**Kick-off memo: mobile sorting robot**

We are a start-up with three pilot users, all small machining firms. They sort loose steel parts by hand, and each wants one machine that can serve several work areas. We will build a mobile sorting robot: a six-axis arm and a 3D camera over a bin, on wheels and pushed by hand. The pilots need units this year. After that we expect 20 a year.

What it must do:
- Pick steel parts of up to 3 kg from a 20-litre bin, empty the bin, and lay parts down up to 1.1 m from the arm's base.
- Carry 10 kg at the tool flange, so that users can fit their own grippers. The flange follows ISO 9409-1-50-4-M6.
- Let the user change the camera's height by 0.8 m when the job changes, about once a week.
- Run from one 230 V, 16 A socket and draw no more than 2,300 W.
- Hold the part, the arm and the camera where they are after an emergency stop or a power cut.

Where it works:
- Dry, dusty workshops at 10 to 35 °C.
- A marked bay of 2.0 × 1.2 m, with 3.2 m of clear height.
- Floors with steps of up to 5 mm along the machine.
- Users' ramps and tail lifts take 350 kg at a time. Any handle must stand 500 N.

Our users can't wait for an outside repair queue. One fitter must be able to exchange any joint of the arm on site with hand tools.

Each unit may cost us €50,000 to build. The maker is a general metalworking shop that puts two fitters on this job. Tooling may cost €15,000 in all before the first ten are sold.

The designer's answer:

Positions: y runs back from the cart's front, z up from the floor.

**1. What stretches the arm**
- The worst case is 10 kg at full reach. I choose 612 mm to the elbow, 572 mm to the wrist and 116 mm across it: 1,300 mm against the 1,100 asked.
- The payload alone asks 10 × 9.81 × 1.30 = 128 N m of the shoulder. With the links I estimate 246 N m there, 113 at the elbow and 19 at the first wrist.
- A bought arm would save design time, but its repairs go back to its maker. We build our own.

**2. A camera too heavy for the wrist**
- A projector with four cameras weighs 12 kg, more than the flange may carry. It needs a stand of its own.
- One frame for arm and camera would weigh about 550 kg, over the 350 kg that a ramp takes. So there are two rolling modules: a cart with arm, bin and controls, and a camera tower.
- A tower that ended behind the cart would have a base only 474 mm deep under a camera 2.5 m up. Two hollow legs therefore reach forward beside the cart. Their castors stand at y = 745, almost under the camera at y = 734.
- The price is that the legs cover the cabinet doors. The tower must roll back 760 mm before they open.

**3. Docking on a stepped floor**
- Two Ø20 pins enter upright slots that locate sideways and leave ±6 mm of height. The electrical socket floats as much.
- A 2 kN slam latch holds without power. A solenoid opens it, and so does a pull knob on the deck when the mains are off.

**4. One joint plan in three sizes**
- From output to cap: crossed-roller bearing and strain wave gear (100 to 1), motor, brake, encoders, driver board. Wires pass through a tube in the hollow shaft, so none hangs beside the joints.

| | Base, shoulder | Elbow | Wrists |
|---|---|---|---|
| Needed (estimate) | 246 N m | 113 N m | 19 N m |
| Motor × 100 × 75% | 262 N m | 138 N m | 31 N m, set to 24 |
| Gear, average load | 281 N m | 140 N m | 51 N m |
| Brake × 100 | 500 N m | 220 N m | 50 N m |

- The elbow's motor is 22 mm long. One of 18 mm gives 116 N m, only 3 N m over the need, and 30 mm more of lever uses that up (3 N m / 98 N).
- The base turns about a vertical axis, so its bearing carries the 246 N m as a tilting load. I estimate that it allows 580 N m.
- The upper arm is aluminium tube, 100 × 3 mm. 246 N m on its 21,500 mm³ gives 11 MPa.
- Links join by a spigot in a socket with radial screws under a rubber band. At the shoulder's 330 N m peak each of eight M5 takes 330 / (0.067 × 8) = 616 N. A straight driver reaches them all, which makes a joint exchangeable on site.

**5. 140 housings a year**
- Seven T-shaped housings per robot are hollow, so milling from solid would turn most of the metal into chips. Die casting would use up the tooling money.
- Sand-cast A356 needs four patterns and asks for a core, barrel walls of 4 to 5 mm and stock on the bored faces. The cost aim decides this.
- Caps are nylon powder prints, which need no mould.

**6. Holding a part without power**
- A permanent magnet holds with 300 N; a 3 kg part weighs 29 N. Current only releases it. An electromagnet would drop the part in a power cut.

**7. The arm's footing**
- The foot stands on an aluminium riser and a 20 mm steel plate. Four M10 go through the 3 mm deck into two solid bars 110 mm apart. At peak each screw sees 330 / 0.11 / 2 = 1.5 kN.
- Stretched sideways, the arm tips with 246 N m. The rest of the cart, about 220 kg, resists with 220 × 9.81 × 0.25 = 540 N m.

**8. A camera lift used once a week**
- A motor, its drive and its guarding would cost money for one move a week. A handwheel turns a Tr24×5 screw through mitre gears instead. 900 mm takes 180 turns.
- About 48 kg rise: 48 × 9.81 × 0.005 / 2π / 0.25 = 1.5 N m, or 18 N at the grip. The thread locks itself.
- Someone will crank on at the end. 200 N on the 82 mm grip radius makes about 5 kN at the nut, so rubber buffers, shelf and head plate are sized for that. The brief's 500 N would make 13 kN, so the wheel sits on a friction hub that slips at 200 × 0.082 = 16 N m.
- Even with all 48 kg at the camera, 660 mm ahead of the rails, each loaded block sees 48 × 9.81 × 0.66 / 0.21 / 2 = 0.7 kN. It is rated at 17.8 kN.

**9. One socket for everything**
- The controller takes 2,000 W and gives 48 V to the arm. The 24 V supply gives 240 W; at 90% it draws 267 W.
- Mains and earth have ducts of their own. 48 V, 24 V and signals share the others.
- The stop buttons act through a two-channel relay that brakes the arm at once and opens two contactors after 0.5 s.
- The 48 V pair is 6 mm² as far as the elbow, and 2.5 mm² behind a 20 A fuse there.
- The camera's cable hangs in a loop in the tower and climbs inside the left post. There are no hoses.

**Making**
- Cabinet, tower and legs: laser-cut steel, 1.5 to 15 mm, rolled or bent and welded; frames of sawn tube. No press tools.
- Masts: 60 × 60 × 8 tube; both rail beds are milled in one set-up after welding.
- Joint internals, foot and tube ends: turned 6061. Rotor shafts: 42CrMo4, turned, with journals ground.
- Gear case: milled aluminium, both bores reamed in one jig, so that no weld affects the gear mesh.
- Push bars: bent stainless tube, 25 × 2.
- Bought: gears, motors, brakes, bearings, controller, computer, camera, pendant, rails, screw, castors, latch and rail-mounted devices.

**Assembly and service**
1. Weld and coat the cart; fit castors, latch and controls.
2. Bolt on the arm's mount, then fit ducts, controller, computer and panel. Couple the joints from the foot outward, plug the wires, then fit the caps.
3. Plug the arm in, close the ducts and hang the doors.
4. Weld the tower; fit legs, push bar, gear case, screw, rails and carriage. Lower the cover and drop the boom in through the roof.
5. Dock, level, calibrate the camera and set the bin on its mat.

To exchange a joint, support the link, take off the cap, unplug the wires, roll back the bands and undo the coupling screws. A lever under each joint's cap lifts the brake without power.

**Check**
- Reach 1.1 m: met, 1,300 mm, for surfaces 0.4 to 1.6 m above the floor. The tower stands in the way behind.
- 10 kg at the flange: to be tested. Stretched, the elbow has 138 − 113 = 25 N m to spare and the shoulder 262 − 246 = 16 N m. The wrists have only 24 − 19 = 5 N m, which 51 mm more of lever uses up (5 N m / 98 N). Turning the first wrist until the flange reaches farthest out already takes 32 mm of that, so a 10 kg load centred more than about 20 mm beyond the flange must be lighter or held closer in. Whether the wrists can be set higher, towards their motor's 31 N m, has to be checked.
- Flange standard: met, 63 mm outside, 31.5 mm pilot, four M6 and a 6 mm pin hole on a 50 mm circle.
- 20-litre bin: met, 474 × 300 × 167 mm inside = 23.7 litres.
- Parts of 3 kg: met by calculation, 300 N against 29 N, and 0.15 × 300 = 45 N against sliding; grip on oily or curved parts is to be tested.
- Emptying the bin: **missed**. The picker is short, so the wrist has to enter the bin, and the magnet lies flat on only about 40% of the floor (estimate). A longer picker fits the same flange. It must stand out 182 mm, not 31: the bin's full 167 mm, and 15 mm for the tool plate and the magnet's lead, which hang below the flange. But one of 191 mm strikes the bin when the shoulder alone swings 100° back from rest, and the shoulder's housing when the elbow folds 72°. The arm's rest and its way over the bin have to be worked out for it. It also takes at least 151 mm of the room under the camera; how low the camera may then go has to be checked.
- Camera range 0.8 m: met by the lift, 900 mm. Fully down, the lenses are about 0.46 m above the bin's rim, which leaves the arm little room. How low they can stand while it picks has to be worked out; if that leaves less than 0.8 m, the posts must be longer.
- 230 V, 2,300 W: met, 2,267 W; only a 24 V supply of under 80% efficiency would break the limit.
- Holding after a stop or power cut: met by magnet, brakes (at least 1.9 times the need) and screw (at 25% efficiency the load can't turn it); stopping distances are to be tested.
- Dust and 35 °C: a filter fan and rubber slot lips serve this; to be tested.
- Bay 2.0 × 1.2 m: met with the arm folded in, 1.80 × 1.03 m including both push bars and the crank grip. At work the arm reaches beyond it and can strike passers-by: laser scanners must stop it through the relay before anyone comes within reach. Their field follows from the arm's reach, its stopping distance and how far a person walks and stretches out an arm meanwhile. The elbow can also strike the pendant, and the hand that holds it, 200 mm in front of its place on the cart, when the shoulder swings 100° forward from rest. A keep-out zone for the arm while the pendant is off its magnets has to be worked out. Opening the doors needs 0.76 m more behind and 0.9 m beside the cart.
- Height 3.2 m: met, 2.79 m with the camera up.
- 5 mm floor step: met for docking, ±6 mm. **Missed** for rolling straight over it: half the cart on Ø60 wheels asks 128 × 9.81 × 0.66 = 0.83 kN, too much for one person. A wedge strip must be laid at the step. The camera is calibrated again after each docking.
- 350 kg per load: to be weighed. I estimate 550 kg, 255 for the cart and 295 for the tower. The tower leaves 55 kg, so nobody may stand on the ramp or lift with it.
- Handle 500 N: met by the push bars. In mid-span 500 × 476 / 4 on 770 mm³ gives 77 MPa; 304 yields at about 210. Behind the tower's bar a plate of 70 × 6 mm carries the pull to the housing's corners: 250 × 107 on 420 mm³ gives 64 MPa, against 235 for S235. The crank grip, the door levers and the dock's pull knob are to be tested. The tower's bar sits low, at 0.70 m, so that a push tips the tower less. Whether 500 N there can still tip it, above all on a slope, has to be worked out. Up to 295 kg could run away on a ramp: at 1 in 6 they pull with 295 × 9.81 / 6 = 482 N, too much for one person, so a strap on the bar must hold either module there. It comes with each robot, with a braked hand winch.
- Joint exchange by one fitter: possible with hand tools; to be tested.
- €50,000 a unit and €15,000 tooling: not costed. The hand lift, sand castings, printed caps and shared joint plan serve them. Both have to be added up, and so have the hours that two fitters need for the pilots' units this year and 20 a year after.

The model that follows doesn't have the laser scanners, the longer picker, the wedge strip and the strap with its winch yet. Its release waits for them, for the sums on tipping, cost and the arm's room under the camera, and for the keep-out zone round the pendant.

design.py (build123d, millimetres) builds the pieces and their assembly, and ends with product, the parts list, where each made piece names the folder of its shop programs. Its other words: bodies: what moves as one, the first standing still; joins: how the copies of a body hold; joints: a tree, each at 0 in the pose drawn; stops: copies that meet at the end of a range; couples: gears, screws, belts and cables; cables: drawn only; order: each copy with the way it comes from, and how far; show: about six seconds of the product at work; bends: pressed aside as the other moves; yearly: how many are made in a year; spec: the ratings, loads, sizes and flows of such a product; drives: what moves each axis; tools: tool points with their payload; tolerances: datums, sizes and fits that matter, by piece. Part 1 of 7:

FILE: design.py
"""Sorting robot: a control cart with a six-axis arm, docked to a camera tower with a hand lift."""

from functools import cache
from math import acos, asin, atan2, copysign, cos, degrees, hypot, radians, sin, sqrt, tan
from types import SimpleNamespace
from typing import NamedTuple

from build123d import *


# ---------------------------------------------------------------- cart
CART_W, CART_L, CART_R = 800, 1130, 100
GROUND = 100  # clear height under both modules
DECK = 860
SKIN, FLOOR_T, DECK_T = 2, 8, 3
# The open edges of pieces too large to tumble are brushed by hand, before bending and coating
EDGE_BREAK = 0.3
HALF = CART_W / 2
FLOOR_TOP, FRAME_TOP = GROUND + FLOOR_T, DECK - DECK_T
WAIST_LOW, WAIST_HIGH, WAIST_DEEP = 545, 760, 20  # the recessed band
WAIST_LAP = 10
NOTCH_LOW, NOTCH_NARROW, NOTCH_WIDE = 500, 150, 195  # dip under the pendant
DOOR_FRONT, DOOR_REAR, DOOR_LOW, DOOR_HIGH, DOOR_GAP = 115, 1014, 140, 805, 2
RECESS_TOP_END, RECESS_LOW_END, RECESS_R = 962, 808, 25
PIVOT_X, PIVOT_Y, PIVOT_D, PIVOT_L = HALF - 8, DOOR_REAR - 8, 6, 14
LUG_T, DOOR_LUG_T, LUG_PLAY = 6, 8, (0.2, 1.5)  # play below and above
DOOR_SWING = 100
STAY_R, STAY_W, STAY_T, STAY_Z, PEG_D, PEG_R = 170, 35, 5, 790, 16, 156  # about the hinge
STAY_HOOK, STAY_FOOT, STAY_FOOT_AT, STAY_CLEAR = 20, (15, 320), 180, 6
LOCK_Y, LOCK_Z, LOCK_W, LOCK_H, LOCK_DEEP = 172, 438, 35, 142, 18
LOCK_STUDS, LOCK_AXLE, TONGUE_PLAY = 166, -45, 0.5
DOOR_EARTH = (960, 300)  # y and z of its stud
FRAME, FRAME_WALL, FRAME_X, FRAME_YS = 40, 3, 335, (85, 1045)
CROSS_YS, BAR_YS, BAR_T = (620, FRAME_YS[1]), (FRAME_YS[0], 195), 25
ARM_Y = 128
ARM_PLATE, ARM_BOLT_X, ARM_CABLE_HOLE = (520, 204, 20), 230, 50
ARM_SOCKET_X, ARM_SOCKET_Z, SOCKET_PLATE_W = 50, 670, 64
PLINTH_W, PLINTH_D, PLINTH_H, PLINTH_R, PLINTH_EDGE = 760, 222, 70, 85, 8
PLINTH_POST_X, PLINTH_T, PLINTH_WALL = 290, 10, 3
RISER_TOP = 1028
RISER_BORE, RISER_CIRCLE = 140, 165
MAT_W, MAT_L, MAT_R, MAT_Y, MAT_T = 752, 826, 80, 698, 3
MAT_BORDER, MAT_GAP, MAT_PITCH, MAT_HOLE, MAT_GRID = 40, 3, 60, 8, (11, 12)
BIN_W, BIN_D, BIN_H, BIN_T, BIN_Y = 480, 306, 170, 3, 688
BAR_D, BAR_WALL, BAR_X, BAR_OUT, BAR_Z, BAR_BEND = 25, 2, 238, 80, 818, 38
ROSE_D, ROSE_T = 50, 6
BAR_BACKING = (560, 70, 6)
PENDANT_W, PENDANT_H, PENDANT_T, PENDANT_Z = 310, 238, 32, 639
SCREEN_W, SCREEN_H, SCREEN_Z = 258, 164, -17
PENDANT_STOP, PENDANT_KEY = (-32, 82), (22, 84)
PENDANT_LEAD, PENDANT_GLAND_L, PENDANT_PLUG_AXIS, PENDANT_PLUG_L = 6, 14, 28, 24
HANGER_D, HANGER_H, HANGER_SPAN, HANGER_Z = 25, 7, 160, 50  # the two magnets that the pendant hangs on
BUTTON_X, SWITCH_Z, RESET_Z, STOP_Z, BUTTON_HOLE = 228, 706, 645, 584, 22.5
BUTTON_PLATE, BUTTON_WAIST = (66, 200, 1), (48, 62, 44)  # the waist's width, and its outer and inner length
VENT, VENT_CUT, VENT_T, VENT_Z = 204, 177, 4, 294
EXHAUST_Y, EXHAUST_Z = 700, (WAIST_LOW + WAIST_HIGH) / 2
POCKET_X, POCKET_Z, POCKET_W, POCKET_H, POCKET_DEEP = 229, 274, 60, 156, 12
PENDANT_SOCKET_Z, NETWORK_Z, INLET_Z = 341, 316, 238
CASTOR_X, CASTOR_YS, TOWER_CASTOR_Y = 320, (150, 1052), 1530
REAR_CASTOR_X = 284  # however they swivel, the castors under the tower's legs pass them
CASTOR_PLATE, CASTOR_HOLES, CASTOR_T, CASTOR_TRAIL = 90, 70, 8, 26
GUIDE_Y, GUIDE_Z, GUIDE_L, GUIDE_H, GUIDE_T, GUIDE_SCREWS = 700, 121, 520, 26, 7, 200
GUIDE_RAMP, GUIDE_TIP = 30, 2
CONTROLLER, CONTROLLER_AT = (370, 390, 265), (-150, 760)
COMPUTER, COMPUTER_AT = (220, 180, 80), (-75, 380)
FOOT_FLANGE, FOOT_FLANGE_T = 24, 3  # of controller and computer
PANEL_X, PANEL_Y, PANEL_L, PANEL_H, PANEL_T, PANEL_FOOT = 170, 635, 600, 400, 3, 70
DIN_Z, DIN_L, DIN_SCREWS, DIN_ENTRY = 350, 580, 550, 22  # 35 mm top-hat rail, IEC 60715
DUCT, DUCT_WALL, DUCT_SLOT, DUCT_PITCH, DUCT_SCREWS, LONG_DUCT, SHORT_DUCT = 40, 2, 10, 20, 160, 340, 180  # slotted wiring duct
DUCT_POST_Y, DUCT_POST_W, DUCT_FRONT, DUCT_RISE = 175, 50, 260, 120  # the ducts on the panel lie so far over and under its rail
EARTH_AT, STRAP_AT, EARTH_WASHER = (225, 270), (348, 900), 0.7  # on spots kept bare of coat
DEVICES = {  # place along the rail, width, height, depth, terminals in each row
    "Earth terminal": (-243, 40, 60, 45, 4), "Breaker": (-200, 36, 84, 70, 2), "Mains filter": (-150, 50, 90, 70, 5), "Power supply": (-80, 60, 125, 110, 6),
    "Terminal block": (15, 60, 60, 45, 8), "Safety relay": (82, 68, 100, 110, 10), "Bus breaker": (137, 36, 84, 70, 2),
    "Contactor": (181, 45, 80, 85, 5), "Second contactor": (229, 45, 80, 85, 5),
}
GROMMET_HOLE, CLINCH_HOLE = 20, 6.4

# ---------------------------------------------------------------- dock
DOCK_GAP = 11
DOCK_X, DOCK_Z, DOCK_PIN, DOCK_OUT = 200, 138, 20, 760
DOCK_PLUG, DOCK_SENSOR = (230, 300), (60, 300)  # x, z
DOCK_FLOAT, DOCK_BUSH_D = 6, 44  # the modules dock with so much difference in height
PLUG_NOSE, PLUG_REACH = 18, 28
STRIKER_D, STRIKER_REACH, STRIKER_H, STRIKER_T, STRIKER_SCREWS = 8, 44, 32, 4, 48
CLAW_L, CLAW_T, CLAW_SWING, LATCH_SCREWS = 45, 6, 15, 80
RELEASE_AT, RELEASE_PULL, RELEASE_ARM, BOWDEN, BOWDEN_TIES = (260, 265), 6, 23, 5, (400, 650, 900)  # the latch's hand release

# ---------------------------------------------------------------- tower
TOWER_FRONT, TOWER_REAR, TOWER_R = CART_L + DOCK_GAP, 1615, 48
LID_FOOT, LID_HEAD, LID_TOP, LID_R = 1215, 1348, 1072, 25
COVER_HALF, COVER_FRONT, COVER_R, COVER_T = 338, 1200, 55, 1.5
COVER_EAVES, ROOF_RIDGE, ROOF_TOP = 2106, 1458, 2285
PANEL_NUT_Z = 2240  # the screws in the rear panel's top corners
COVER_LOW, COVER_RETURN, COVER_SCREW_X, PANEL_SCREW_X = 850, 275, 318, 292
RIB_W, RIB_D, RIB_LOW, CROSS_RIB_L, ROOF_RIB = 120, 35, 1040, 560, (30, 305)  # channels behind the cover, and the ends of one up the roof
HATCH_W, HATCH_H, HATCH_Z, HATCH_LAP = 480, 400, 430, 24
TOWER_BAR_Z, TOWER_BAR_BACKING = 696, (690, 70, 6)  # between the hatch and the rear band
POST_X, SLOT_W, SLOT_LOW, SLOT_END = 104, 46, 1057, 1432
LIP_W, LIP_T = 70, 1.5
LEG_IN, LEG_OUT, LEG_BEVEL = 408, 435, 7
LEG_PLATE_T, EDGING_T, GLUE_GAP, LEG_STEM = 2, 8, 0.1, 30
LEG_TOE, LEG_LOW, LEG_TOE_TOP, LEG_KNEE, LEG_HEEL = 416, 114, 449, 877, 1177
LEG_SHOULDER, LEG_TOP, LEG_WRAP, LEG_REAR, LEG_REAR_R, LEG_R = 1308, 1075, 738, 1643, 60, 40
LEG_BEND = LEG_REAR - LEG_REAR_R
LEG_PADS, LEG_SCREW_SPAN = ((1215, 480), (1530, 880)), 240  # y and z of each
LEG_CASTOR_Y, LEG_CASTOR_X = 745, (LEG_IN + LEG_PLATE_T + LEG_OUT - SKIN) / 2
MAST, MAST_WALL, MAST_X, MAST_TOP = 60, 8, 190, 2125
TIE_WALL, RAIL_BED_W, RAIL_BED_DEEP, RAIL_BED_R = 5, 24, 2, 8
TIE_ZS, TIE_L, HOLDER_Z, HOLDER_H = (1130, 1969), 660, 840, 8
CRANK_Y, CRANK_Z, WHEEL_D = 1422, 922, 200
MAST_FRONT, MAST_REAR = CRANK_Y - MAST / 2, CRANK_Y + MAST / 2
COVER_REAR = MAST_REAR + MAST + COVER_T
LIFT = 900
RAIL_LOW, RAIL_L, RAIL_PITCH, RAIL_W, RAIL_H = 880, 1240, 60, 20, 17.5  # profile rail 20
BLOCK_W, BLOCK_L, BLOCK_H, BLOCK_HOLES = 44, 77.5, 30, (32, 36)
CARRIAGE_W, CARRIAGE_H, CARRIAGE_T, CARRIAGE_Z, BLOCK_SPAN = 430, 300, 15, 1950, 210
RAIL_BED = MAST_FRONT + RAIL_BED_DEEP
CARRIAGE_REAR = RAIL_BED - BLOCK_H
CARRIAGE_FRONT = CARRIAGE_REAR - CARRIAGE_T
POST_SCREW_ZS = (-120, -70, 120)  # from the carriage's middle
SHAFT_D, SHAFT_HOLE, BUSH_D, BUSH_L, BUSH_FLANGE, BUSH_FLANGE_T, SHIM, END_PLAY = 15, 20, 21, 15, 27, 3, 0.9, 0.1
MITRE_MODULE, MITRE_TEETH, MITRE_FACE, MITRE_BACK, MITRE_HUB, MITRE_PIN = 2.5, 20, 11, 48, 36, 40
CASE_WALL, CASE_D, CASE_R, CASE_FOOT, CASE_SCREW_SPAN = 30, 50, 12, 48, 26  # the gear case, whose feet lie so far under the crank
CASE_IN = MITRE_BACK + SHIM + END_PLAY + BUSH_FLANGE_T
CASE_OUT = CASE_IN + CASE_WALL
UNIT_L, UNIT_W, UNIT_BOLTS, UNIT_T, UNIT_HUB, UNIT_RING, UNIT_PLATE_T = 113, 60, 90, 12, 25.5, (28.2, 31, 2.3), 10  # flange bearing of the FL202 size
WHEEL_HUB, WHEEL_HUB_L, KEY = LEG_OUT + 3, 24, (5, 5, 18)  # parallel key DIN 6885 A
SCREW_D, SCREW_LEAD = 24, 5  # Tr24x5
SHELF_TOP, SHELF_W, SHELF_T = CRANK_Z - CASE_FOOT, 100, 15
SCREW_SHOULDER = CASE_OUT + BUSH_FLANGE_T + SHIM
HEAD_PLATE_W, HEAD_PLATE_Z = 160, TIE_ZS[1] + MAST / 2 + SHELF_T
LIFT_ENCODER_D, LIFT_ENCODER_TOP, LIFT_ENCODER_ARM, LIFT_ENCODER_LEAD = 58, 54, 52, 40
BUFFER_D, BUFFER_H, BUFFER_STUD, BUFFER_X = 40, 40, 23, 58
NUT_BLOCK_W, NUT_BLOCK_H, NUT_D, NUT_FLANGE, NUT_CIRCLE = 160, 30, 36, 58, 47
NUT_BLOCK_Z = HEAD_PLATE_Z - BUFFER_H - NUT_BLOCK_H
POST_W, POST_D, POST_WALL, POST_CORNER = 35, 75, 3, 70
POST_PAD = (25, 12, 680)
POST_REAR, POST_LOW = CARRIAGE_FRONT - POST_PAD[1], CARRIAGE_Z - CARRIAGE_H / 2
BOOM_TOP, BOOM_TIP, BOOM_RAKE, NOSE_T = 2785, 382, 42, 3
BOOM_LOW = BOOM_TOP - POST_D
SLEEVE_W, SLEEVE_D, SLEEVE_WALL, SLEEVE_LOW, SLEEVE_TOP, SLEEVE_RAKE = 42, 100, 3, 2110, 2519, 29
SLEEVE_Y, SLEEVE_SCREW_ZS = CARRIAGE_FRONT + SLEEVE_WALL - SLEEVE_D / 2, (2280, 2450)
CAMERA_Y, CAMERA_Z, CAMERA_TURN = 734, 2515, 45  # the top of its hub
CAMERA_REACH, CAMERA_TILT, CAMERA_POD, CAMERA_LEG = 326, 12, 76, 172
CAMERA_BAR, CAMERA_BOLTS = (400, 50, 10), (-90, -50, 50, 90)
LIGHT_X, LIGHT_Y, LIGHT_D, LIGHT_TIER, LIGHT_FIRST = 296, 1484, 40, 37.5, 146

# ---------------------------------------------------------------- arm
UPPER_ARM, FOREARM, TOOL_L, FOOT_H = 612, 572, 37, 39
UPPER_TUBE, FORE_TUBE, TUBE_WALL, TUBE_LAP = 100, 78, 3, 25
FOOT_D, FOOT_CIRCLE = 190, 170
ELBOW_AXIS, ELBOW_FOLD = 67, 168  # folded further, the wrist meets the shoulder
PICKER_D, PICKER_L, PICKER_FACE = 35, 29, 29
TOOL_PLATE_T, TOOL_PILOT, PICKER_SUNK = 5, 5, 3
UPPER_LEAN, FORE_LEAN, WRIST_LEAN, TOOL_LEAN = -41.5, 30.3, 79, 79
RIM_TILT, CAP_TILT, CAP_WALL = 21, 13, 2.5
SPOT_FACE, CAM_GRIP = 10, 0.04
RELIEF_LAND, RELIEF_TAPER = 1.5, 4.5  # where the elbow housing's core widens behind its two sockets
RATIO, BAND_SEAT, BAND_T, JOINT_GAP, BOARD_T = 100, 2, 3, 0.5, 1.6
COLLAR, EAR_T, SHIELD_SPIGOT, SHIELD_LIP, READER, TOOL_OUTLET = 4.5, 1.5, 2, 1.5, (14, 10, 3.5), (0, 12)
TUBE_FLOAT = 0.8  # between a cable tube's shoulder and its bearing, twice what the two stacks can differ by
LEVER_ANGLE, LEVER_SWING, LEVER_W, BRAKE_PLUG_ANGLE = 155, 8, 4, 210  # a brake's hand release and its socket
DOWEL_SLOT = (10, 8.05, 8.5)  # length, width and depth of the slot for the second dowel of a pair
ODD_SCREW = 10  # one screw of each coupling stands so many degrees out of step, and it fits one way only
RING_SCREW, TUBE_PIN = (2, 3), (5, 8)
# The 48 V pair: 6 mm2 as far as the elbow, and 2.5 mm2 behind the fuse there. Each wire ends in round plugs of its own size
TRUNK = SimpleNamespace(d=4.2, pins={"black": 4, "red": 5}, pitch=9)
SPUR = SimpleNamespace(d=2.9, pins={"black": 2.5, "red": 3}, pitch=6.5)
SOCKET_WALL, BEND = 0.55, 3  # round a plug's pin, and a wire's least radius in diameters


def coupling(d, socket, depth, screw, count):
    """A spigot in a socket, held by a ring of sunk screws under a rubber band."""
    return SimpleNamespace(d=d, seat=d - 2 * BAND_SEAT, socket=socket, depth=depth, screw=screw, count=count)


def joint_size(**sizes):
    """One size of joint. Its stations run along the axis from the coupling (0) to the cap."""
    j = SimpleNamespace(**sizes)
    j.gear_seat = j.gear_front + j.gear_flange
    j.ledge = j.gear_seat + j.can_flange
    j.bulkhead = j.gear_l + 1
    j.front_bearing = j.bulkhead + 1.5
    j.motor_room = j.front_bearing + j.bearing[2]
    j.stack = j.motor_room + 1 + j.winding
    j.shield = j.stack + j.stack_l + j.winding + 1
    j.brake = j.shield + j.bearing[2] + 2.5
    j.wave_seat = j.brake - SHIELD_LIP
    j.rear_bearing = j.wave_seat - j.wave_room - j.bearing[2]
    j.board = j.brake + EAR_T + j.standoff
    j.encoder = j.board - READER[2] - 4.5
    j.can_d, j.cam_bore, j.flats = j.can_circle + 8, j.bearing[0] - 1.5, j.bearing[0] - 3
    j.ledge_d, j.shaft_end, j.hub_start = j.can_d + 1, j.encoder + 1, j.brake + 0.3
    j.tube_seat, j.tube_bearing_at = j.tube_bearing[0], j.shaft_end - j.tube_bearing[2]
    j.tube_shoulder, j.passage = j.tube_bearing_at - TUBE_FLOAT, j.can_d / 2 + 4
    j.tube, j.tube_bore, j.ring_hub = j.tube_seat + 2, j.tube_seat - 2, j.tube_seat + 2 * RING_SCREW[1]
    return j


LARGE_COUPLING = coupling(150, 134, 14, (5, 16), 8)
ELBOW_COUPLING = coupling(118, 103, 12, (4, 12), 8)
TUBE_COUPLING = coupling(110, 95, 12, (4, 12), 8)
SMALL_COUPLING = coupling(90, 75, 12, (4, 12), 6)

# A joint's rated torque is its motor's through the gear at 75%, set lower in the wrists, and lies under the lasting load that the gear allows (gear_nm).
LARGE = joint_size(
    name="Large", d=150, axis=88, reach=92, blend=12, rim=52, crown=72, cap_edge=6, cap_circle=135,
    output=LARGE_COUPLING, branch=LARGE_COUPLING,
    wall=5, notch=20, ledge_l=12, can_flange=4, can_circle=111, standoff=27, stud=6, recess=100, web=6,
    gear=32, gear_d=142, gear_circle=132, gear_body=112, gear_l=42, gear_front=10, gear_flange=11,
    gear_screw=(5, 25), count=8, out_d=100, out_circle=80, out_plate=14, out_screw=(5, 16), out_count=12, wave_l=14,
    stator=104, air_gap=77, rotor=63, stack_l=23, winding=5.5, bearing=(30, 42, 7), journal=30.015, shaft_bore=21,
    tube_bearing=(17, 23, 4), brake_d=80, brake_l=17, tracks=(36, 54), lead=2.4, outlet=8.5, phase_pins=(3, 3.5, 4),
    wave_bore=35, wave_t=0.5, wave_room=2, wave_free=3.2, tube_bus=TRUNK, branch_bus=TRUNK,
    board_hole=20, plug_at=(0, 30), can_at=(-13.5, 14), tube_h=(22, 22), branch_h=22, phase_pitch=13,
    rated=260, peak=330, speed=120, amps=26, motor_nm=3.5, gear_nm=281, brake_nm=5, gear_grams=2600, motor_grams=900, brake_grams=560,
)
MEDIUM = joint_size(
    name="Medium", d=118, axis=65, reach=76, blend=8, rim=38, crown=62, cap_edge=8, cap_circle=104,
    output=ELBOW_COUPLING, branch=TUBE_COUPLING,
    wall=4.5, notch=16, ledge_l=10, can_flange=3, can_circle=85, standoff=23, stud=6, recess=78, web=5,
    gear=25, gear_d=110, gear_circle=102, gear_body=86, gear_l=35, gear_front=9, gear_flange=9,
    gear_screw=(4, 20), count=8, out_d=76, out_circle=60, out_plate=11, out_screw=(4, 12), out_count=12, wave_l=12,
    stator=78, air_gap=57, rotor=46, stack_l=22, winding=4.5, bearing=(25, 37, 7), journal=25.015, shaft_bore=16,
    tube_bearing=(12, 18, 4), brake_d=70, brake_l=13.5, tracks=(30, 46), lead=2.4, outlet=8.5, phase_pins=(3, 3.5, 4),
    wave_bore=31, wave_t=0.4, wave_room=1.6, wave_free=2.8, tube_bus=SPUR, branch_bus=TRUNK,
    board_hole=17, plug_at=(20, 28), can_at=(15, -8), tube_h=(13, 9), branch_h=16, phase_pitch=13,
    rated=138, peak=150, speed=180, amps=18, motor_nm=1.85, gear_nm=140, brake_nm=2.2, gear_grams=1300, motor_grams=510, brake_grams=340,
)
SMALL = joint_size(
    name="Small", d=90, axis=55, reach=61, blend=8, rim=35, crown=58, cap_edge=7, cap_circle=77,
    output=SMALL_COUPLING, branch=SMALL_COUPLING,
    wall=4, notch=12, ledge_l=8, can_flange=3, can_circle=58, standoff=20, stud=5, recess=50, web=4,
    gear=17, gear_d=80, gear_circle=74, gear_body=60, gear_l=30, gear_front=8.5, gear_flange=7,
    gear_screw=(3, 16), count=6, out_d=52, out_circle=42, out_plate=10, out_screw=(3, 10), out_count=12, wave_l=9,
    stator=50, air_gap=35, rotor=26, stack_l=14, winding=4, bearing=(20, 27, 4), journal=20.01, shaft_bore=13.5,
    tube_bearing=(10, 15, 4), brake_d=48, brake_l=10.5, tracks=(26, 37), lead=1.6, outlet=6, phase_pins=(1.5, 2, 2.5),
    wave_bore=22.8, wave_t=0.3, wave_room=1.6, wave_free=2.4, tube_bus=SPUR, branch_bus=SPUR,
    board_hole=15, plug_at=(0, 19.5), can_at=(-13.5, 14), tube_h=(14, 14), branch_h=14, phase_pitch=8.8,
    rated=24, peak=56, speed=180, amps=7, motor_nm=0.42, gear_nm=51, brake_nm=0.5, gear_grams=570, motor_grams=140, brake_grams=120,
)
# Tube ends: coupling, tube, thickness of the collar, diameter and end of the neck behind it.
SHOULDER_END = (LARGE_COUPLING, UPPER_TUBE, 5, 124, 16)
UPPER_END = (TUBE_COUPLING, UPPER_TUBE, 3, 104, 4)
FORE_END = (TUBE_COUPLING, FORE_TUBE, 3, 90, 7)
WRIST_END = (SMALL_COUPLING, FORE_TUBE, 6, 84, 9)
UPPER_TUBE_L = UPPER_ARM - LARGE.reach - SHOULDER_END[4] - MEDIUM.reach - UPPER_END[4]
FORE_TUBE_L = FOREARM - MEDIUM.reach - FORE_END[4] - SMALL.reach - WRIST_END[4]

# ---------------------------------------------------------------- sketches and holes
UP = (Align.CENTER, Align.CENTER, Align.MIN)
DOWN = (Align.CENTER, Align.CENTER, Align.MAX)
PITCH = {2: 0.4, 3: 0.5, 4: 0.7, 5: 0.8, 6: 1, 8: 1.25, 10: 1.5, 12: 1.75, 20: 2.5}
CLEARANCE = {3: 3.4, 4: 4.5, 5: 5.5, 6: 6.6, 8: 9, 10: 11, 12: 13.5}
FLIP = Rot(180, 0, 0)
TO_FRONT, TO_REAR, TO_RIGHT, TO_LEFT = Rot(90, 0, 0), Rot(-90, 0, 0), Rot(0, 90, 0), Rot(0, -90, 0)  # where z points
SIDES = (1, -1)


def outline(*points, plane=Plane.XY):
    """A closed outline through the points; a third number rounds that corner."""
    with BuildSketch(plane) as sketch:
        with BuildLine():
            FilletPolyline(*[p[:2] for p in points], radius=[p[2] if len(p) > 2 else 0 for p in points], close=True)
        make_face()
    return sketch.sketch


def strip(t, *points, plane=Plane.XY):
    """The section of a bent sheet: one face runs through the points, and the metal lies to its left."""
    corners = [Vector(*p[:2]) for p in points]
    ways = [(b - a).normalized() for a, b in zip(corners, corners[1:])]
    far = []
    for k, point in enumerate(points):
        a, b = ways[max(k - 1, 0)], ways[min(k, len(ways) - 1)]
        corner = corners[k] + Vector(-(a + b).Y, (a + b).X) * (t / (1 + a.dot(b)))
        far.append((corner.X, corner.Y, point[2] - copysign(t, a.cross(b).Z) if len(point) > 2 else 0))
    return outline(*points, *far[::-1], plane=plane)


def loop(half, front, rear, r):
    """The path of a shell with four round corners and its seam in the middle of the rear."""
    return (-0.1, rear), (-half, rear, r), (-half, front, r), (half, front, r), (half, rear, r), (0.1, rear)


def box_section(w, h, wall, plane=Plane.XY):
    with BuildSketch(plane) as sketch:
        RectangleRounded(w, h, 1.5 * wall)
        RectangleRounded(w - 2 * wall, h - 2 * wall, 0.5 * wall, mode=Mode.SUBTRACT)
    return sketch.sketch


def chamfered(profile):
    """A lathe profile of (diameter, z); a third number breaks that corner."""
    points = []
    for k, (d, z, *size) in enumerate(profile):
        for other in (profile[k - 1], profile[(k + 1) % len(profile)]) if size else ():
            share = size[0] / hypot((other[0] - d) / 2, other[1] - z)
            points.append((d + (other[0] - d) * share, z + (other[1] - z) * share))
        points += [] if size else [(d, z)]
    return points


def half_section(*profile):
    return outline(*[(d / 2, z) for d, z in chamfered(profile)], plane=Plane.XZ)


def ring_section(bore, d, start, end):
    return half_section((bore, start), (d, start), (d, end), (bore, end))


def circle_of(d, count, z=0, start=0):
    """Places on a bolt circle."""
    return [Rot(0, 0, start + 360 * k / count) * Pos(d / 2, 0, z) for k in range(count)]


def out_of_step(places, angle):
    """The last place of a circle is turned back by this angle."""
    return places[:-1] + [Rot(0, 0, -angle) * places[-1]]


def grid_of(w, h, z=0):
    return [Pos(sx * w / 2, sy * h / 2, z) for sy in SIDES for sx in SIDES]


def facing(places, turn):
    return [place * turn for place in places]


def within(frames, places):
    return [frame * place for frame in frames for place in places]


class Drilling(NamedTuple):
    """A hole that goes down the -z of its place. A blind one ends in the drill's point, `spare` deeper."""
    place: Location
    d: float
    depth: float
    kind: str = "plain"
    spare: float = 0
    sink: float = 0
    fine: float = 0  # the pitch of a fine thread

    @property
    def core(self):
        return round(self.d - (self.fine or PITCH[self.d]), 1) if self.kind == "tapped" else self.d - 0.2 * (self.kind == "reamed")


def clear(places, thread, depth, sink=0):
    return [Drilling(place, CLEARANCE[thread], depth, sink=sink) for place in places]


def plain(places, d, depth):
    return [Drilling(place, d, depth) for place in places]


def tapped(places, thread, depth, blind=False, fine=0):
    return [Drilling(place, thread, depth, "tapped", 3 * PITCH[thread] * blind, fine=fine) for place in places]


def reamed(places, d, depth, blind=False):
    return [Drilling(place, d, depth, "reamed", 0.5 * blind) for place in places]


def from_below(holes):
    """The same through holes, drilled from the far face, where their open mouths are broken."""
    return [h._replace(place=h.place * Pos(0, 0, -h.depth) * FLIP, sink=h.d + 2 * EDGE_BREAK) for h in holes]


def drill(holes):
    """Cuts the holes from the piece being built."""
    cutters = []
    for h in holes:
        mouth = [(h.sink + 0.4, 0.2), (h.d, (h.d - h.sink) / 2)] if h.sink else [(h.d, 0.2)]
        floor = h.depth + h.spare
        point = [(h.core, -h.depth), (h.core, -floor), (0, -floor - 0.3 * h.core)] if h.spare else [(0, -h.depth)]
        wire = Wire.make_polygon([(d / 2, 0, z) for d, z in [(0, 0.2), *mouth, (h.d, -h.depth), *point]])
        cutters.append(h.place * Solid.revolve(Face(wire), 360, Axis.Z))
    add(cutters, mode=Mode.SUBTRACT)


def skin_of(shape, keep, inward, t):
    """The faces `keep` of a solid, thickened to a sheet with square edges."""
    plates = [Solid.thicken(face, -t if inward else t) for face in shape.faces() if keep(face)]
    return plates[0].fuse(*plates[1:]).clean()


def break_edges(sheet, t, size, where=lambda at: True):
    """Breaks the cut edges of the sheet being built, on both faces. A size of 0 leaves them square, as they are cut."""
    sides = {}
    for face in sheet.faces():
        for edge in face.edges():
            sides.setdefault(edge, []).append(face)
    sharp = lambda edge: sides[edge][0].normal_at(edge @ 0.5).dot(sides[edge][-1].normal_at(edge @ 0.5)) < 0.9
    if size:
        chamfer([edge for edge in sides if edge.length > 5 * t and not edge.is_closed and sharp(edge) and where(edge @ 0.5)], size)


# ---------------------------------------------------------------- standard parts
KEYS = {3: 2.5, 4: 3, 5: 4, 6: 5, 8: 6, 10: 8}


def headed(d, length, head, top, key):
    with BuildPart() as screw:
        revolve(half_section((0, -length), (d, -length, 0.1 * d), *head, (0, top)), Axis.Z)
        with BuildSketch(Plane.XY.offset(top)):
            RegularPolygon(key / 2, 6, major_radius=False)
        extrude(amount=-0.4 * d, mode=Mode.SUBTRACT)
    return screw.part


@cache
def cap_screw(d, length):  # ISO 4762
    head = {3: 5.5, 4: 7, 5: 8.5, 6: 10, 8: 13, 10: 16}[d]
    return headed(d, length, [(d, 0), (head, 0), (head, d, 0.08 * d)], d, KEYS[d])


@cache
def button_screw(d, length):  # ISO 7380
    head = [(d, 0), (1.9 * d if d < 6 else 1.75 * d, 0), (1.72 * d, 0.2 * d), (0.9 * d, 0.55 * d)]
    return headed(d, length, head, 0.55 * d, 0.62 * d)


@cache
def sunk_screw(d, length):  # ISO 10642
    return headed(d, length, [(d, -0.62 * d), (2.24 * d, 0)], 0, 0.62 * d)


@cache
def set_screw(d, length):  # ISO 4026
    return headed(d, length, [(d, 0)], 0, 0.45 * d)


@cache
def hex_nut(d, flats, height):
    with BuildPart() as nut:
        with BuildSketch():
            RegularPolygon(flats / 2, 6, major_radius=False)
            Circle(d / 2, mode=Mode.SUBTRACT)
        extrude(amount=height)
    return nut.part


def hex_bolt(d, length, flats, height):  # ISO 4017
    with BuildPart() as bolt:
        with BuildSketch():
            RegularPolygon(flats / 2, 6, major_radius=False)
        extrude(amount=height)
        revolve(half_section((0, -length), (d, -length, 0.1 * d), (d, 0), (0, 0)), Axis.Z)
    return bolt.part


def stop_nut():  # ISO 7040 M5
    with BuildPart() as nut:
        add(hex_nut(5, 8, 4.7))
        revolve(half_section((5, 4.7), (7.5, 4.7), (6.4, 6.2), (5, 6.2)), Axis.Z)
    return nut.part


def clinch_nut():  # M5
    return turned([(5, -0.9), (CLINCH_HOLE, -0.9), (CLINCH_HOLE, 0), (8.7, 0), (8.7, 2), (5, 2)])


def spring_pin(d, length):  # ISO 8752
    with BuildPart() as part:
        revolve(half_section((d - 2, 0), (d, 0, 0.5), (d, length, 0.5), (d - 2, length)), Axis.Z)
        with Locations((d / 2, 0, 0)):
            Box(d, 0.6, length, align=UP, mode=Mode.SUBTRACT)
    return part.part


def grommet(wall):
    """Pushed in from one side, until its tapered lip springs out behind the wall."""
    d = GROMMET_HOLE
    return turned([(15, 2, 0.4), (15, -wall - 2), (d - 1, -wall - 2), (d + 1.2, -wall), (d, -wall), (d, 0), (d + 5, 0), (d + 5, 2, 0.8)])


@cache
def pin(d, length):
    with BuildPart() as part:
        revolve(half_section((0, 0), (d, 0, 0.08 * d), (d, length, 0.08 * d), (0, length)), Axis.Z)
    return part.part


def sleeve(bore, d, length, start=0):
    with BuildPart() as part:
        revolve(ring_section(bore, d, start, start + length), Axis.Z)
    return part.part


def turned(profile, holes=()):
    with BuildPart() as part:
        revolve(half_section(*profile), Axis.Z)
        if holes:
            drill(holes)
    return part.part


def inner_ring(bore, d, width):
    shoulder = bore + 0.32 * (d - bore)
    return turned([(bore, 0, 0.3), (shoulder, 0), (shoulder, width), (bore, width, 0.3)])


def outer_ring(bore, d, width):
    """With its balls and seals."""
    inside, shoulder = bore + 0.32 * (d - bore) + 0.2, d - 0.32 * (d - bore)
    return turned([
        (inside, 0.3), (shoulder, 0.3), (shoulder, 0), (d, 0, 0.3), (d, width, 0.3), (shoulder, width), (shoulder, width - 0.3),
        (inside, width - 0.3),
    ])


# ---------------------------------------------------------------- arm: housings and caps
def slanted(height, tilt):
    """A plane through the axis at that height, rising toward the branch."""
    return Plane(Pos(0, 0, height) * Rot(0, -tilt, 0))


def branch_mouth(j, axis):
    """The coupling at the end of a housing's branch; z points out of it."""
    return Pos(j.reach, 0, axis) * TO_RIGHT


def coupling_places(c, d):
    return facing(out_of_step(circle_of(d, c.count, -c.depth / 2, 180 / c.count), ODD_SCREW), TO_RIGHT)


def coupling_screws(c):
    return coupling_places(c, c.seat - 0.6)


def socket_holes(c, frame=Location()):
    return clear(within([frame], coupling_places(c, c.seat)), c.screw[0], (c.seat - c.socket) / 2 + 1, 2.24 * c.screw[0] + 0.6)


def spigot_holes(c, bore=None):
    depth = (c.socket - bore) / 2 + 1 if bore else c.screw[1] - (c.seat - c.socket) / 2 + 1.6
    return tapped(coupling_places(c, c.socket), c.screw[0], depth, blind=not bore)


def socket_cuts(c):
    """The socket with its lead-in, and the seat of the band round it."""
    floor = -c.depth - 0.5
    socket = half_section((0, floor), (c.socket, floor), (c.socket, -0.5), (c.socket + 1, 0), (0, 0))
    return [socket, ring_section(c.seat, c.seat + 20, -c.depth, 0)]


def cap_places(j, axis, rise=0):
    """The three cap screws, `rise` above the slanted rim."""
    return [Pos(0, 0, axis + j.rim + p.position.X * tan(radians(RIM_TILT)) + rise) * p for p in circle_of(j.cap_circle, 3)]


def cap_holes(j, axis):
    return tapped(cap_places(j, axis, -1.5), 3, 7, blind=True)


def gear_screws(j, z):
    """One takes the next hole of the gear's flange, which clocks the motor's can."""
    return facing(out_of_step(circle_of(j.gear_circle, j.count, z, 180 / j.count), 180 / j.count), FLIP)


def gear_holes(j):
    return tapped(gear_screws(j, j.ledge), j.gear_screw[0], j.ledge_l)


def tee(j, axis, start, reach, rim):
    """The outside of a housing: barrel and branch with a blend, cut off at the slanted rim."""
    with BuildPart() as body:
        with Locations((0, 0, axis)):
            Cylinder(j.d / 2, 2 * j.d, rotation=(0, 0, 180))
        with BuildSketch(Plane.YZ):
            with Locations((0, axis)):
                Circle(j.branch.d / 2 - 0.5)
        extrude(amount=reach)
        fillet(body.edges().filter_by(GeomType.BSPLINE), j.blend)
        split(bisect_by=Plane.XY.offset(start), keep=Keep.TOP)
        split(bisect_by=slanted(axis + rim, RIM_TILT), keep=Keep.BOTTOM)
    return body.part


def tee_room(j, axis, front, reliefs=()):
    """The cored room of a housing. `front` is the barrel's profile up to the end of its ledge."""
    ledge_end, room, top = front[-1][1], j.d - 2 * j.wall, axis + j.d
    with BuildPart() as core:
        with BuildSketch(Plane.YZ):
            with Locations((0, axis)):
                Circle(j.branch.socket / 2 - 2)
        extrude(amount=j.reach + 40)
        Cylinder(j.d / 2, ledge_end + 0.5, align=UP, mode=Mode.SUBTRACT)
        revolve(half_section((0, -40), (front[0][0], -40), *front, (room, ledge_end), (room, top), (0, top)), Axis.Z)
        # Close behind each socket the core tapers out to an even wall, so that no heavy place is left between them
        for mouth, c, wide, length in reliefs:
            start = -c.depth - RELIEF_LAND
            relief = half_section((0, start), (c.socket - 4, start), (wide, start - RELIEF_TAPER), (wide, -length), (0, -length))
            revolve(mouth * relief, Axis(mouth))
        with Locations(*cap_places(j, axis, -14)):  # lugs for the cap screws
            with Locations((6, 0, 0)):
                Box(12, 8, 60, align=UP, mode=Mode.SUBTRACT)
            Cylinder(4, 60, align=UP, mode=Mode.SUBTRACT)
    return core.part


def housing_front(j):
    """The barrel's core in front of the motor, with 2 mm of stock on what is bored."""
    return [(j.gear_d - 4, j.ledge - 2), (j.ledge_d - 4, j.ledge - 2), (j.ledge_d - 4, j.ledge + j.ledge_l)]


ELBOW_FRONT = [(ELBOW_COUPLING.socket - 4, ELBOW_COUPLING.depth + RELIEF_LAND + RELIEF_TAPER)]
ELBOW_RELIEFS = (  # mouth, coupling, and the core's diameter and length behind it
    (FLIP, ELBOW_COUPLING, MEDIUM.d - 2 * MEDIUM.wall, ELBOW_AXIS),
    (branch_mouth(MEDIUM, ELBOW_AXIS), MEDIUM.branch, MEDIUM.branch.d - 1 - 2 * MEDIUM.wall, MEDIUM.reach),
)


def machine_branch_and_rim(j, axis):
    mouth = branch_mouth(j, axis)
    for cut in socket_cuts(j.branch):
        revolve(mouth * cut, Axis(mouth.position, (1, 0, 0)), mode=Mode.SUBTRACT)
    with Locations(*cap_places(j, axis, -1.5)):
        Cylinder(SPOT_FACE / 2, 6, align=UP, mode=Mode.SUBTRACT)
    drill(cap_holes(j, axis) + socket_holes(j.branch, mouth))


def joint_housing(j):
    with BuildPart() as housing:
        add(tee(j, j.axis, JOINT_GAP, j.reach, j.rim))
        add(tee_room(j, j.axis, housing_front(j)), mode=Mode.SUBTRACT)
        bore, end = j.gear_d + 0.04, j.ledge + j.ledge_l
        seats = half_section((0, 0), (bore + 2, 0), (bore, 1), (bore, j.ledge), (j.ledge_d, j.ledge), (j.ledge_d, end), (0, end))
        revolve(seats, Axis.Z, mode=Mode.SUBTRACT)
        with Locations((j.can_d / 2, 0, j.ledge)):  # the motor's leads pass here as the can goes in
            Cylinder(j.notch / 2, j.ledge_l + 1, align=UP, mode=Mode.SUBTRACT)
        drill(gear_holes(j))
        machine_branch_and_rim(j, j.axis)
    return housing.part


def make_large_housing():
    return joint_housing(LARGE)


def make_medium_housing():
    return joint_housing(MEDIUM)


def make_small_housing():
    return joint_housing(SMALL)


def make_elbow_housing():
    with BuildPart() as housing:
        add(tee(MEDIUM, ELBOW_AXIS, 0, MEDIUM.reach, MEDIUM.rim))
        add(tee_room(MEDIUM, ELBOW_AXIS, ELBOW_FRONT, ELBOW_RELIEFS), mode=Mode.SUBTRACT)
        for cut in socket_cuts(ELBOW_COUPLING):
            revolve(FLIP * cut, Axis.Z, mode=Mode.SUBTRACT)
        drill(socket_holes(ELBOW_COUPLING, FLIP))
        machine_branch_and_rim(MEDIUM, ELBOW_AXIS)
    return housing.part


def cap_dome(j, inset):
    with BuildPart() as dome:
        Cylinder(j.d / 2 + 1 - inset, 2 * j.d)
        split(bisect_by=slanted(j.crown - inset / cos(radians(CAP_TILT)), CAP_TILT), keep=Keep.BOTTOM)
        fillet(dome.faces().sort_by(Axis.Z)[-1].edges(), j.cap_edge - inset)
    return dome.part


def joint_cap(j):
    """Its origin is where the branch meets the axis."""
    with BuildPart() as room:
        add(cap_dome(j, CAP_WALL))
        with Locations(*circle_of(j.cap_circle, 3)):
            with Locations((6, 0, 0)):
                Box(12, 9, 2 * j.d, mode=Mode.SUBTRACT)
            Cylinder(4.5, 2 * j.d, mode=Mode.SUBTRACT)
    with BuildPart() as cap:
        add(cap_dome(j, 0))
        add(room.part, mode=Mode.SUBTRACT)
        split(bisect_by=slanted(j.rim, RIM_TILT), keep=Keep.TOP)
        with Locations(*cap_places(j, 0, -1.45)):  # feet, which locate it on the lugs
            Cylinder(4.4, 4, align=UP)
        with Locations(*cap_places(j, 0, 3)):
            Cylinder(CLEARANCE[3] / 2, 10, align=DOWN, mode=Mode.SUBTRACT)
            Cylinder(3.2, j.d, align=UP, mode=Mode.SUBTRACT)
    return cap.part


def make_large_cap():
    return joint_cap(LARGE)


def make_medium_cap():
    return joint_cap(MEDIUM)


def make_small_cap():
    return joint_cap(SMALL)


def band(c):
    """At its free size, 2 mm under its seat; it is stretched over the screws."""
    return sleeve(c.d - 2 * BAND_T, c.d, c.depth, -c.depth)


def make_large_band():
    return band(LARGE_COUPLING)


def make_elbow_band():
    return band(ELBOW_COUPLING)


def make_tube_band():
    return band(TUBE_COUPLING)


def make_small_band():
    return band(SMALL_COUPLING)


# ---------------------------------------------------------------- arm: turned parts of a joint
def output_screws(j):
    return facing(circle_of(j.out_circle, j.out_count, -j.web), FLIP)


def output_pin(j, z):
    return Pos(j.out_circle / 2 - 2 * j.out_screw[0] - 1, 0, z)


def output_flange_profile(j):
    c, rim, groove = j.output, j.gear_d - 0.56, j.gear_d - 3.36
    return [
        (j.tube_seat, 0, 0.3), (j.tube_seat, -j.web, 0.3), (j.recess, -j.web), (j.recess, -c.depth), (c.socket - 0.05, -c.depth, 0.5),
        (c.socket - 0.05, 0), (rim, 0), (rim, 1), (groove, 1), (groove, 3.6), (rim, 3.6), (rim, COLLAR),
        (j.out_d + 0.04, COLLAR, 0.5), (j.out_d + 0.04, 0),
    ]


def output_flange_holes(j):
    d = j.out_screw[0]
    return clear(output_screws(j), d, j.web) + reamed([output_pin(j, 0)], d - 0.02, j.web) + spigot_holes(j.output)


def output_flange(j):
    return turned(output_flange_profile(j), output_flange_holes(j))


def cable_tube_profile(j):
    """Bonded into the output flange. Its far end floats in a sealed bearing in the rotor shaft, and carries the output's encoder ring."""
    end, spigot, seat = j.board - 0.6, j.tube_seat - 0.04, j.tube_seat - 0.01
    return [
        (j.tube_bore, end, 0.4), (j.tube_bore, -j.web, 0.4), (spigot, -j.web, 0.3), (spigot, 0), (j.tube, 0), (j.tube, j.tube_shoulder, 0.3),
        (seat, j.tube_shoulder), (seat, end, 0.3),
    ]


def motor_can_profile(j):
    """Holds the stator and the front bearing; its flange is clamped under the gear's."""
    seat, end = j.bearing[1] + 0.03, j.shield + SHIELD_SPIGOT
    return [
        (seat - 3, j.front_bearing), (seat - 3, j.bulkhead), (j.gear_body + 0.04, j.bulkhead), (j.gear_body + 0.04, j.gear_seat, 0.5),
        (j.gear_d - 0.5, j.gear_seat), (j.gear_d - 0.5, j.ledge, 0.5), (j.can_d, j.ledge), (j.can_d, end, 0.5),
        (j.stator + 0.04, end, 0.4), (j.stator + 0.04, j.stack), (j.stator - 3, j.stack), (j.stator - 3, j.motor_room),
        (seat, j.motor_room, 0.3), (seat, j.front_bearing),
    ]


def lead_outlet(j):
    """Where the motor's leads leave the can."""
    return Pos(j.can_d / 2, 0, j.stack + j.stack_l + j.winding / 2 - 0.5) * TO_RIGHT


def motor_can_holes(j):
    leads = plain([lead_outlet(j)], j.outlet, (j.can_d - j.stator) / 2 + 0.5)
    shield = tapped(circle_of(j.can_circle, 3, j.shield + SHIELD_SPIGOT, 60), 3, 9, blind=True)
    return clear(gear_screws(j, j.gear_seat), j.gear_screw[0], j.can_flange) + shield + leads


def motor_can(j):
    return turned(motor_can_profile(j), motor_can_holes(j))


def end_shield_profile(j):
    seat, face = j.bearing[1] + 0.02, j.shield + SHIELD_SPIGOT
    return [
        (j.wave_bore, j.brake), (j.wave_bore, j.wave_seat), (seat, j.wave_seat), (seat, j.shield, 0.3), (j.stator, j.shield, 0.3), (j.stator, face),
        (j.can_d, face), (j.can_d, j.brake, 0.5),
    ]


def end_shield_holes(j):
    t = j.brake - j.shield - SHIELD_SPIGOT
    return clear(circle_of(j.can_circle, 3, j.brake, 60), 3, t) + tapped(circle_of(j.can_circle, 3, j.brake), 3, t)


def end_shield(j):
    return turned(end_shield_profile(j), end_shield_holes(j))


def cam_seat(j):
    return j.cam_bore + CAM_GRIP


def rotor_shaft_profile(j):
    """From the front: wave generator, bearing, rotor against its collar, bearing, brake hub, encoder ring. Its end holds the cable tube's bearing."""
    journal, hub, nose, end, seat = j.journal, j.bearing[0] - 1.03, j.out_plate + 2, j.shaft_end, j.tube_bearing[1] + 0.03
    shoulder, rotor, collar, cam = j.bearing[0] + 2.2, j.rotor - 0.05, j.stack + j.stack_l + 2, cam_seat(j)
    return [
        (seat, end, 0.3), (seat, j.tube_bearing_at), (j.shaft_bore, j.tube_bearing_at), (j.shaft_bore, nose), (cam, nose, 0.4), (cam, nose + j.wave_l),
        (journal, nose + j.wave_l, 0.2), (journal, j.motor_room), (shoulder, j.motor_room), (shoulder, j.stack - 2),
        (rotor, j.stack - 2, 0.5), (rotor, collar), (rotor + 3, collar), (rotor + 3, collar + 1.5), (shoulder, collar + 1.5),
        (shoulder, j.rear_bearing), (journal, j.rear_bearing), (journal, j.hub_start, 0.2), (hub, j.hub_start),
        (hub, j.encoder - 4, 0.2), (hub - 1, j.encoder - 4), (hub - 1, end, 0.3),
    ]

def rotor_shaft(j):
    """Two flats drive the brake's disc and leave it free to slide."""
    with BuildPart() as shaft:
        revolve(half_section(*rotor_shaft_profile(j)), Axis.Z)
        with Locations(*circle_of(j.flats, 2, j.hub_start)):
            Box(2, j.journal, j.shaft_end, align=(Align.MIN, Align.CENTER, Align.MIN), mode=Mode.SUBTRACT)
    return shaft.part


def tube_socket(j, colour):
    """Where a wire from the cable tube plugs into a board."""
    (x, y), half = j.plug_at, j.tube_bus.pitch / 2
    return {"red": (x + half, y), "black": (x - half, y), "white": j.can_at}[colour]


def branch_socket(j, colour):
    """Where a wire from the branch plugs in, with room to bend over the board's edge."""
    bus, y = j.branch_bus, 8
    x = round(sqrt(j.passage ** 2 - (y + bus.pitch) ** 2) - 2 * BEND * bus.d - 1)
    return {"red": (x, y + bus.pitch), "black": (x, y), "white": (j.can_d / 2 - 15, -y)}[colour]


def phase_sockets(j):
    """In a row. Their pins differ in size, so that the motor's three plugs go in one way only."""
    return [(1 + k * j.phase_pitch, -round(j.phase_pitch + j.can_d / 7)) for k in (-1, 0, 1)]


def round_sockets(j):
    """The place and the pin of each round socket that is sunk into a board."""
    pairs = (tube_socket, j.tube_bus), (branch_socket, j.branch_bus)
    return [*zip(phase_sockets(j), j.phase_pins), *[(socket(j, colour), pin) for socket, bus in pairs for colour, pin in bus.pins.items()]]


def brake_socket(j):
    """Under the board's edge; its mouth faces outward, along x."""
    return Rot(0, 0, BRAKE_PLUG_ANGLE) * Pos(j.can_d / 2 - 7, 0, j.board)


def driver_board(j):
    with BuildPart() as board:
        with BuildSketch():
            Circle(j.can_d / 2)
            Circle(j.board_hole / 2, mode=Mode.SUBTRACT)
            with PolarLocations(j.can_circle / 2, 3):
                Circle(1.6, mode=Mode.SUBTRACT)
            for at, pin in round_sockets(j):
                with Locations(at):
                    Circle(pin / 2 + SOCKET_WALL, mode=Mode.SUBTRACT)
        extrude(amount=BOARD_T)
    return board.part


def make_large_output_flange():
    return output_flange(LARGE)


def make_medium_output_flange():
    return output_flange(MEDIUM)


def make_small_output_flange():
    return output_flange(SMALL)


def make_large_cable_tube():
    return turned(cable_tube_profile(LARGE))


def make_medium_cable_tube():
    return turned(cable_tube_profile(MEDIUM))


def make_small_cable_tube():
    return turned(cable_tube_profile(SMALL))


def make_large_motor_can():
    return motor_can(LARGE)


def make_medium_motor_can():
    return motor_can(MEDIUM)


def make_small_motor_can():
    return motor_can(SMALL)


def make_large_end_shield():
    return end_shield(LARGE)


def make_medium_end_shield():
    return end_shield(MEDIUM)


def make_small_end_shield():
    return end_shield(SMALL)


def make_large_rotor_shaft():
    return rotor_shaft(LARGE)


def make_medium_rotor_shaft():
    return rotor_shaft(MEDIUM)


def make_small_rotor_shaft():
    return rotor_shaft(SMALL)


def make_large_driver_board():
    return driver_board(LARGE)


def make_medium_driver_board():
    return driver_board(MEDIUM)


def make_small_driver_board():
    return driver_board(SMALL)


# ---------------------------------------------------------------- arm: bought parts of a joint
def race(j, size):
    """The square section of the crossed rollers' track, standing on a corner."""
    z = j.gear_front + j.gear_flange / 2 - 1
    return half_section((j.out_d - 2 * size, z), (j.out_d, z - size), (j.out_d + 2 * size, z), (j.out_d, z + size))


def pitch_circle(j):
    return round(2.54 * j.gear)


def flexspline(j):
    """The thin toothed hat, in one with the outer ring of the output bearing."""
    cup, mouth, ring = pitch_circle(j), j.out_plate + 1, j.out_d + 0.6
    with BuildPart() as hat:
        revolve(half_section(
            (ring, COLLAR + 0.5), (j.gear_body, COLLAR + 0.5), (j.gear_body, j.gear_front), (j.gear_d, j.gear_front), (j.gear_d, j.gear_seat, 0.4),
            (j.gear_body, j.gear_seat), (j.gear_body, j.gear_l, 0.5), (cup - 1.6, j.gear_l), (cup - 1.6, mouth), (cup, mouth),
            (cup, j.gear_l - 1.5), (ring, j.gear_l - 1.5),
        ), Axis.Z)
        revolve(race(j, j.gear / 8 + 0.05), Axis.Z, mode=Mode.SUBTRACT)
        drill(clear(gear_screws(j, j.gear_front), j.gear_screw[0], j.gear_flange))
    return hat.part


def spline_holes(j):
    return tapped(facing(circle_of(j.out_circle, j.out_count), FLIP), j.out_screw[0], j.out_screw[1] - j.web + 1.5)


def circular_spline(j):
    """The rigid ring, in one with the inner ring of the output bearing."""
    bore, teeth, end = j.tube + 4, pitch_circle(j) + 0.3, j.out_plate + j.wave_l + 3
    with BuildPart() as ring:
        revolve(half_section((bore, 0), (j.out_d, 0, 0.4), (j.out_d, end), (teeth, end), (teeth, j.out_plate), (bore, j.out_plate)), Axis.Z)
        revolve(race(j, j.gear / 8 + 0.05), Axis.Z, mode=Mode.SUBTRACT)
        drill(spline_holes(j) + plain([output_pin(j, 0) * FLIP], j.out_screw[0] + 0.05, j.web + 1))
    return ring.part


def crossed_rollers(j):
    with BuildPart() as rollers:
        revolve(race(j, j.gear / 8), Axis.Z)
    return rollers.part


def wave_generator(j):
    """The cam with its thin ball bearing, and two tapped holes for a puller."""
    bore, d, start = j.cam_bore, pitch_circle(j) - 1.8, j.out_plate + 2
    end, ball = start + j.wave_l, j.gear / 4
    return turned([
        (bore, start), (d - 3 * ball, start), (d - 3 * ball, start + 1.5), (d - ball / 2, start + 1.5), (d - ball / 2, start), (d, start),
        (d, end), (d - ball / 2, end), (d - ball / 2, end - 1.5), (d - 3 * ball, end - 1.5), (d - 3 * ball, end), (bore, end),
    ], tapped(circle_of((bore + d - 3 * ball) / 2, 2, end), 3, j.wave_l))


def stator(j):
    with BuildPart() as stack:
        with BuildSketch(Plane.XY.offset(j.stack)):
            Circle(j.stator / 2)
            Circle(j.air_gap / 2, mode=Mode.SUBTRACT)
            with PolarLocations(j.air_gap / 2, 12):
                Rectangle(2.4, 1.2, mode=Mode.SUBTRACT)
        extrude(amount=j.stack_l)
    return stack.part


def windings(j):
    with BuildPart() as coils:
        for start in (j.stack - j.winding, j.stack + j.stack_l):
            inner, outer, end = j.air_gap + 2.6, j.stator - 4.4, start + j.winding
            revolve(half_section((inner, start, 1), (outer, start, 1), (outer, end, 1), (inner, end, 1)), Axis.Z)
    return coils.part


def rotor(j):
    with BuildPart() as magnets:
        with BuildSketch(Plane.XY.offset(j.stack - 2)):
            Circle(j.air_gap / 2 - 0.6)
            Circle(j.rotor / 2, mode=Mode.SUBTRACT)
            with PolarLocations(j.air_gap / 2 - 0.6, 10):
                Rectangle(4, 0.6, mode=Mode.SUBTRACT)
        extrude(amount=j.stack_l + 4)
    return magnets.part


def wave_washer(j):
    """Three waves, pressed to about 60% of their free height."""
    low, rise = j.wave_seat - j.wave_room, (j.wave_room - j.wave_t) / 2
    with BuildPart() as washer:
        with BuildLine(mode=Mode.PRIVATE) as rims:
            for r in (j.wave_bore / 2, j.bearing[1] / 2 - 0.2):
                Spline(*[(r * cos(a), r * sin(a), low + rise * (1 - cos(3 * a))) for a in map(radians, range(0, 360, 15))], periodic=True)
        extrude(Face.make_surface_from_curves(*rims.edges()), amount=j.wave_t, dir=(0, 0, 1))
    return washer.part


def lever_pivot(j):
    """Its x points away from the joint's axis."""
    return Rot(0, 0, LEVER_ANGLE) * Pos(j.brake_d / 2 + 3, 0, j.brake + 6)


def brake_body(j):
    """Pressure plate with three ears, armature, springs and coil, and the fork of the hand release."""
    bore, pocket, z = j.bearing[0] + 6, j.brake_d - 6, j.brake
    with BuildPart() as body:
        revolve(half_section(
            (bore, z), (j.brake_d, z), (j.brake_d, z + j.brake_l, 0.5), (bore, z + j.brake_l), (bore, z + 3.7), (pocket, z + 3.7),
            (pocket, z + EAR_T), (bore, z + EAR_T),
        ), Axis.Z)
        with BuildSketch(Plane.XY.offset(z)):
            with PolarLocations(j.can_circle / 2 - 2.5, 3):
                SlotCenterToCenter(5, 7.5)
            with PolarLocations(j.can_circle / 2, 3):
                Circle(CLEARANCE[3] / 2, mode=Mode.SUBTRACT)
        extrude(amount=EAR_T)
        with Locations(lever_pivot(j)):
            with Locations((-1, 0, 0)):
                Box(7, LEVER_W + 5, 5)
            Box(6, LEVER_W + 0.2, 5, mode=Mode.SUBTRACT)
            Cylinder(1.05, LEVER_W + 5, rotation=(90, 0, 0), mode=Mode.SUBTRACT)
    return body.part
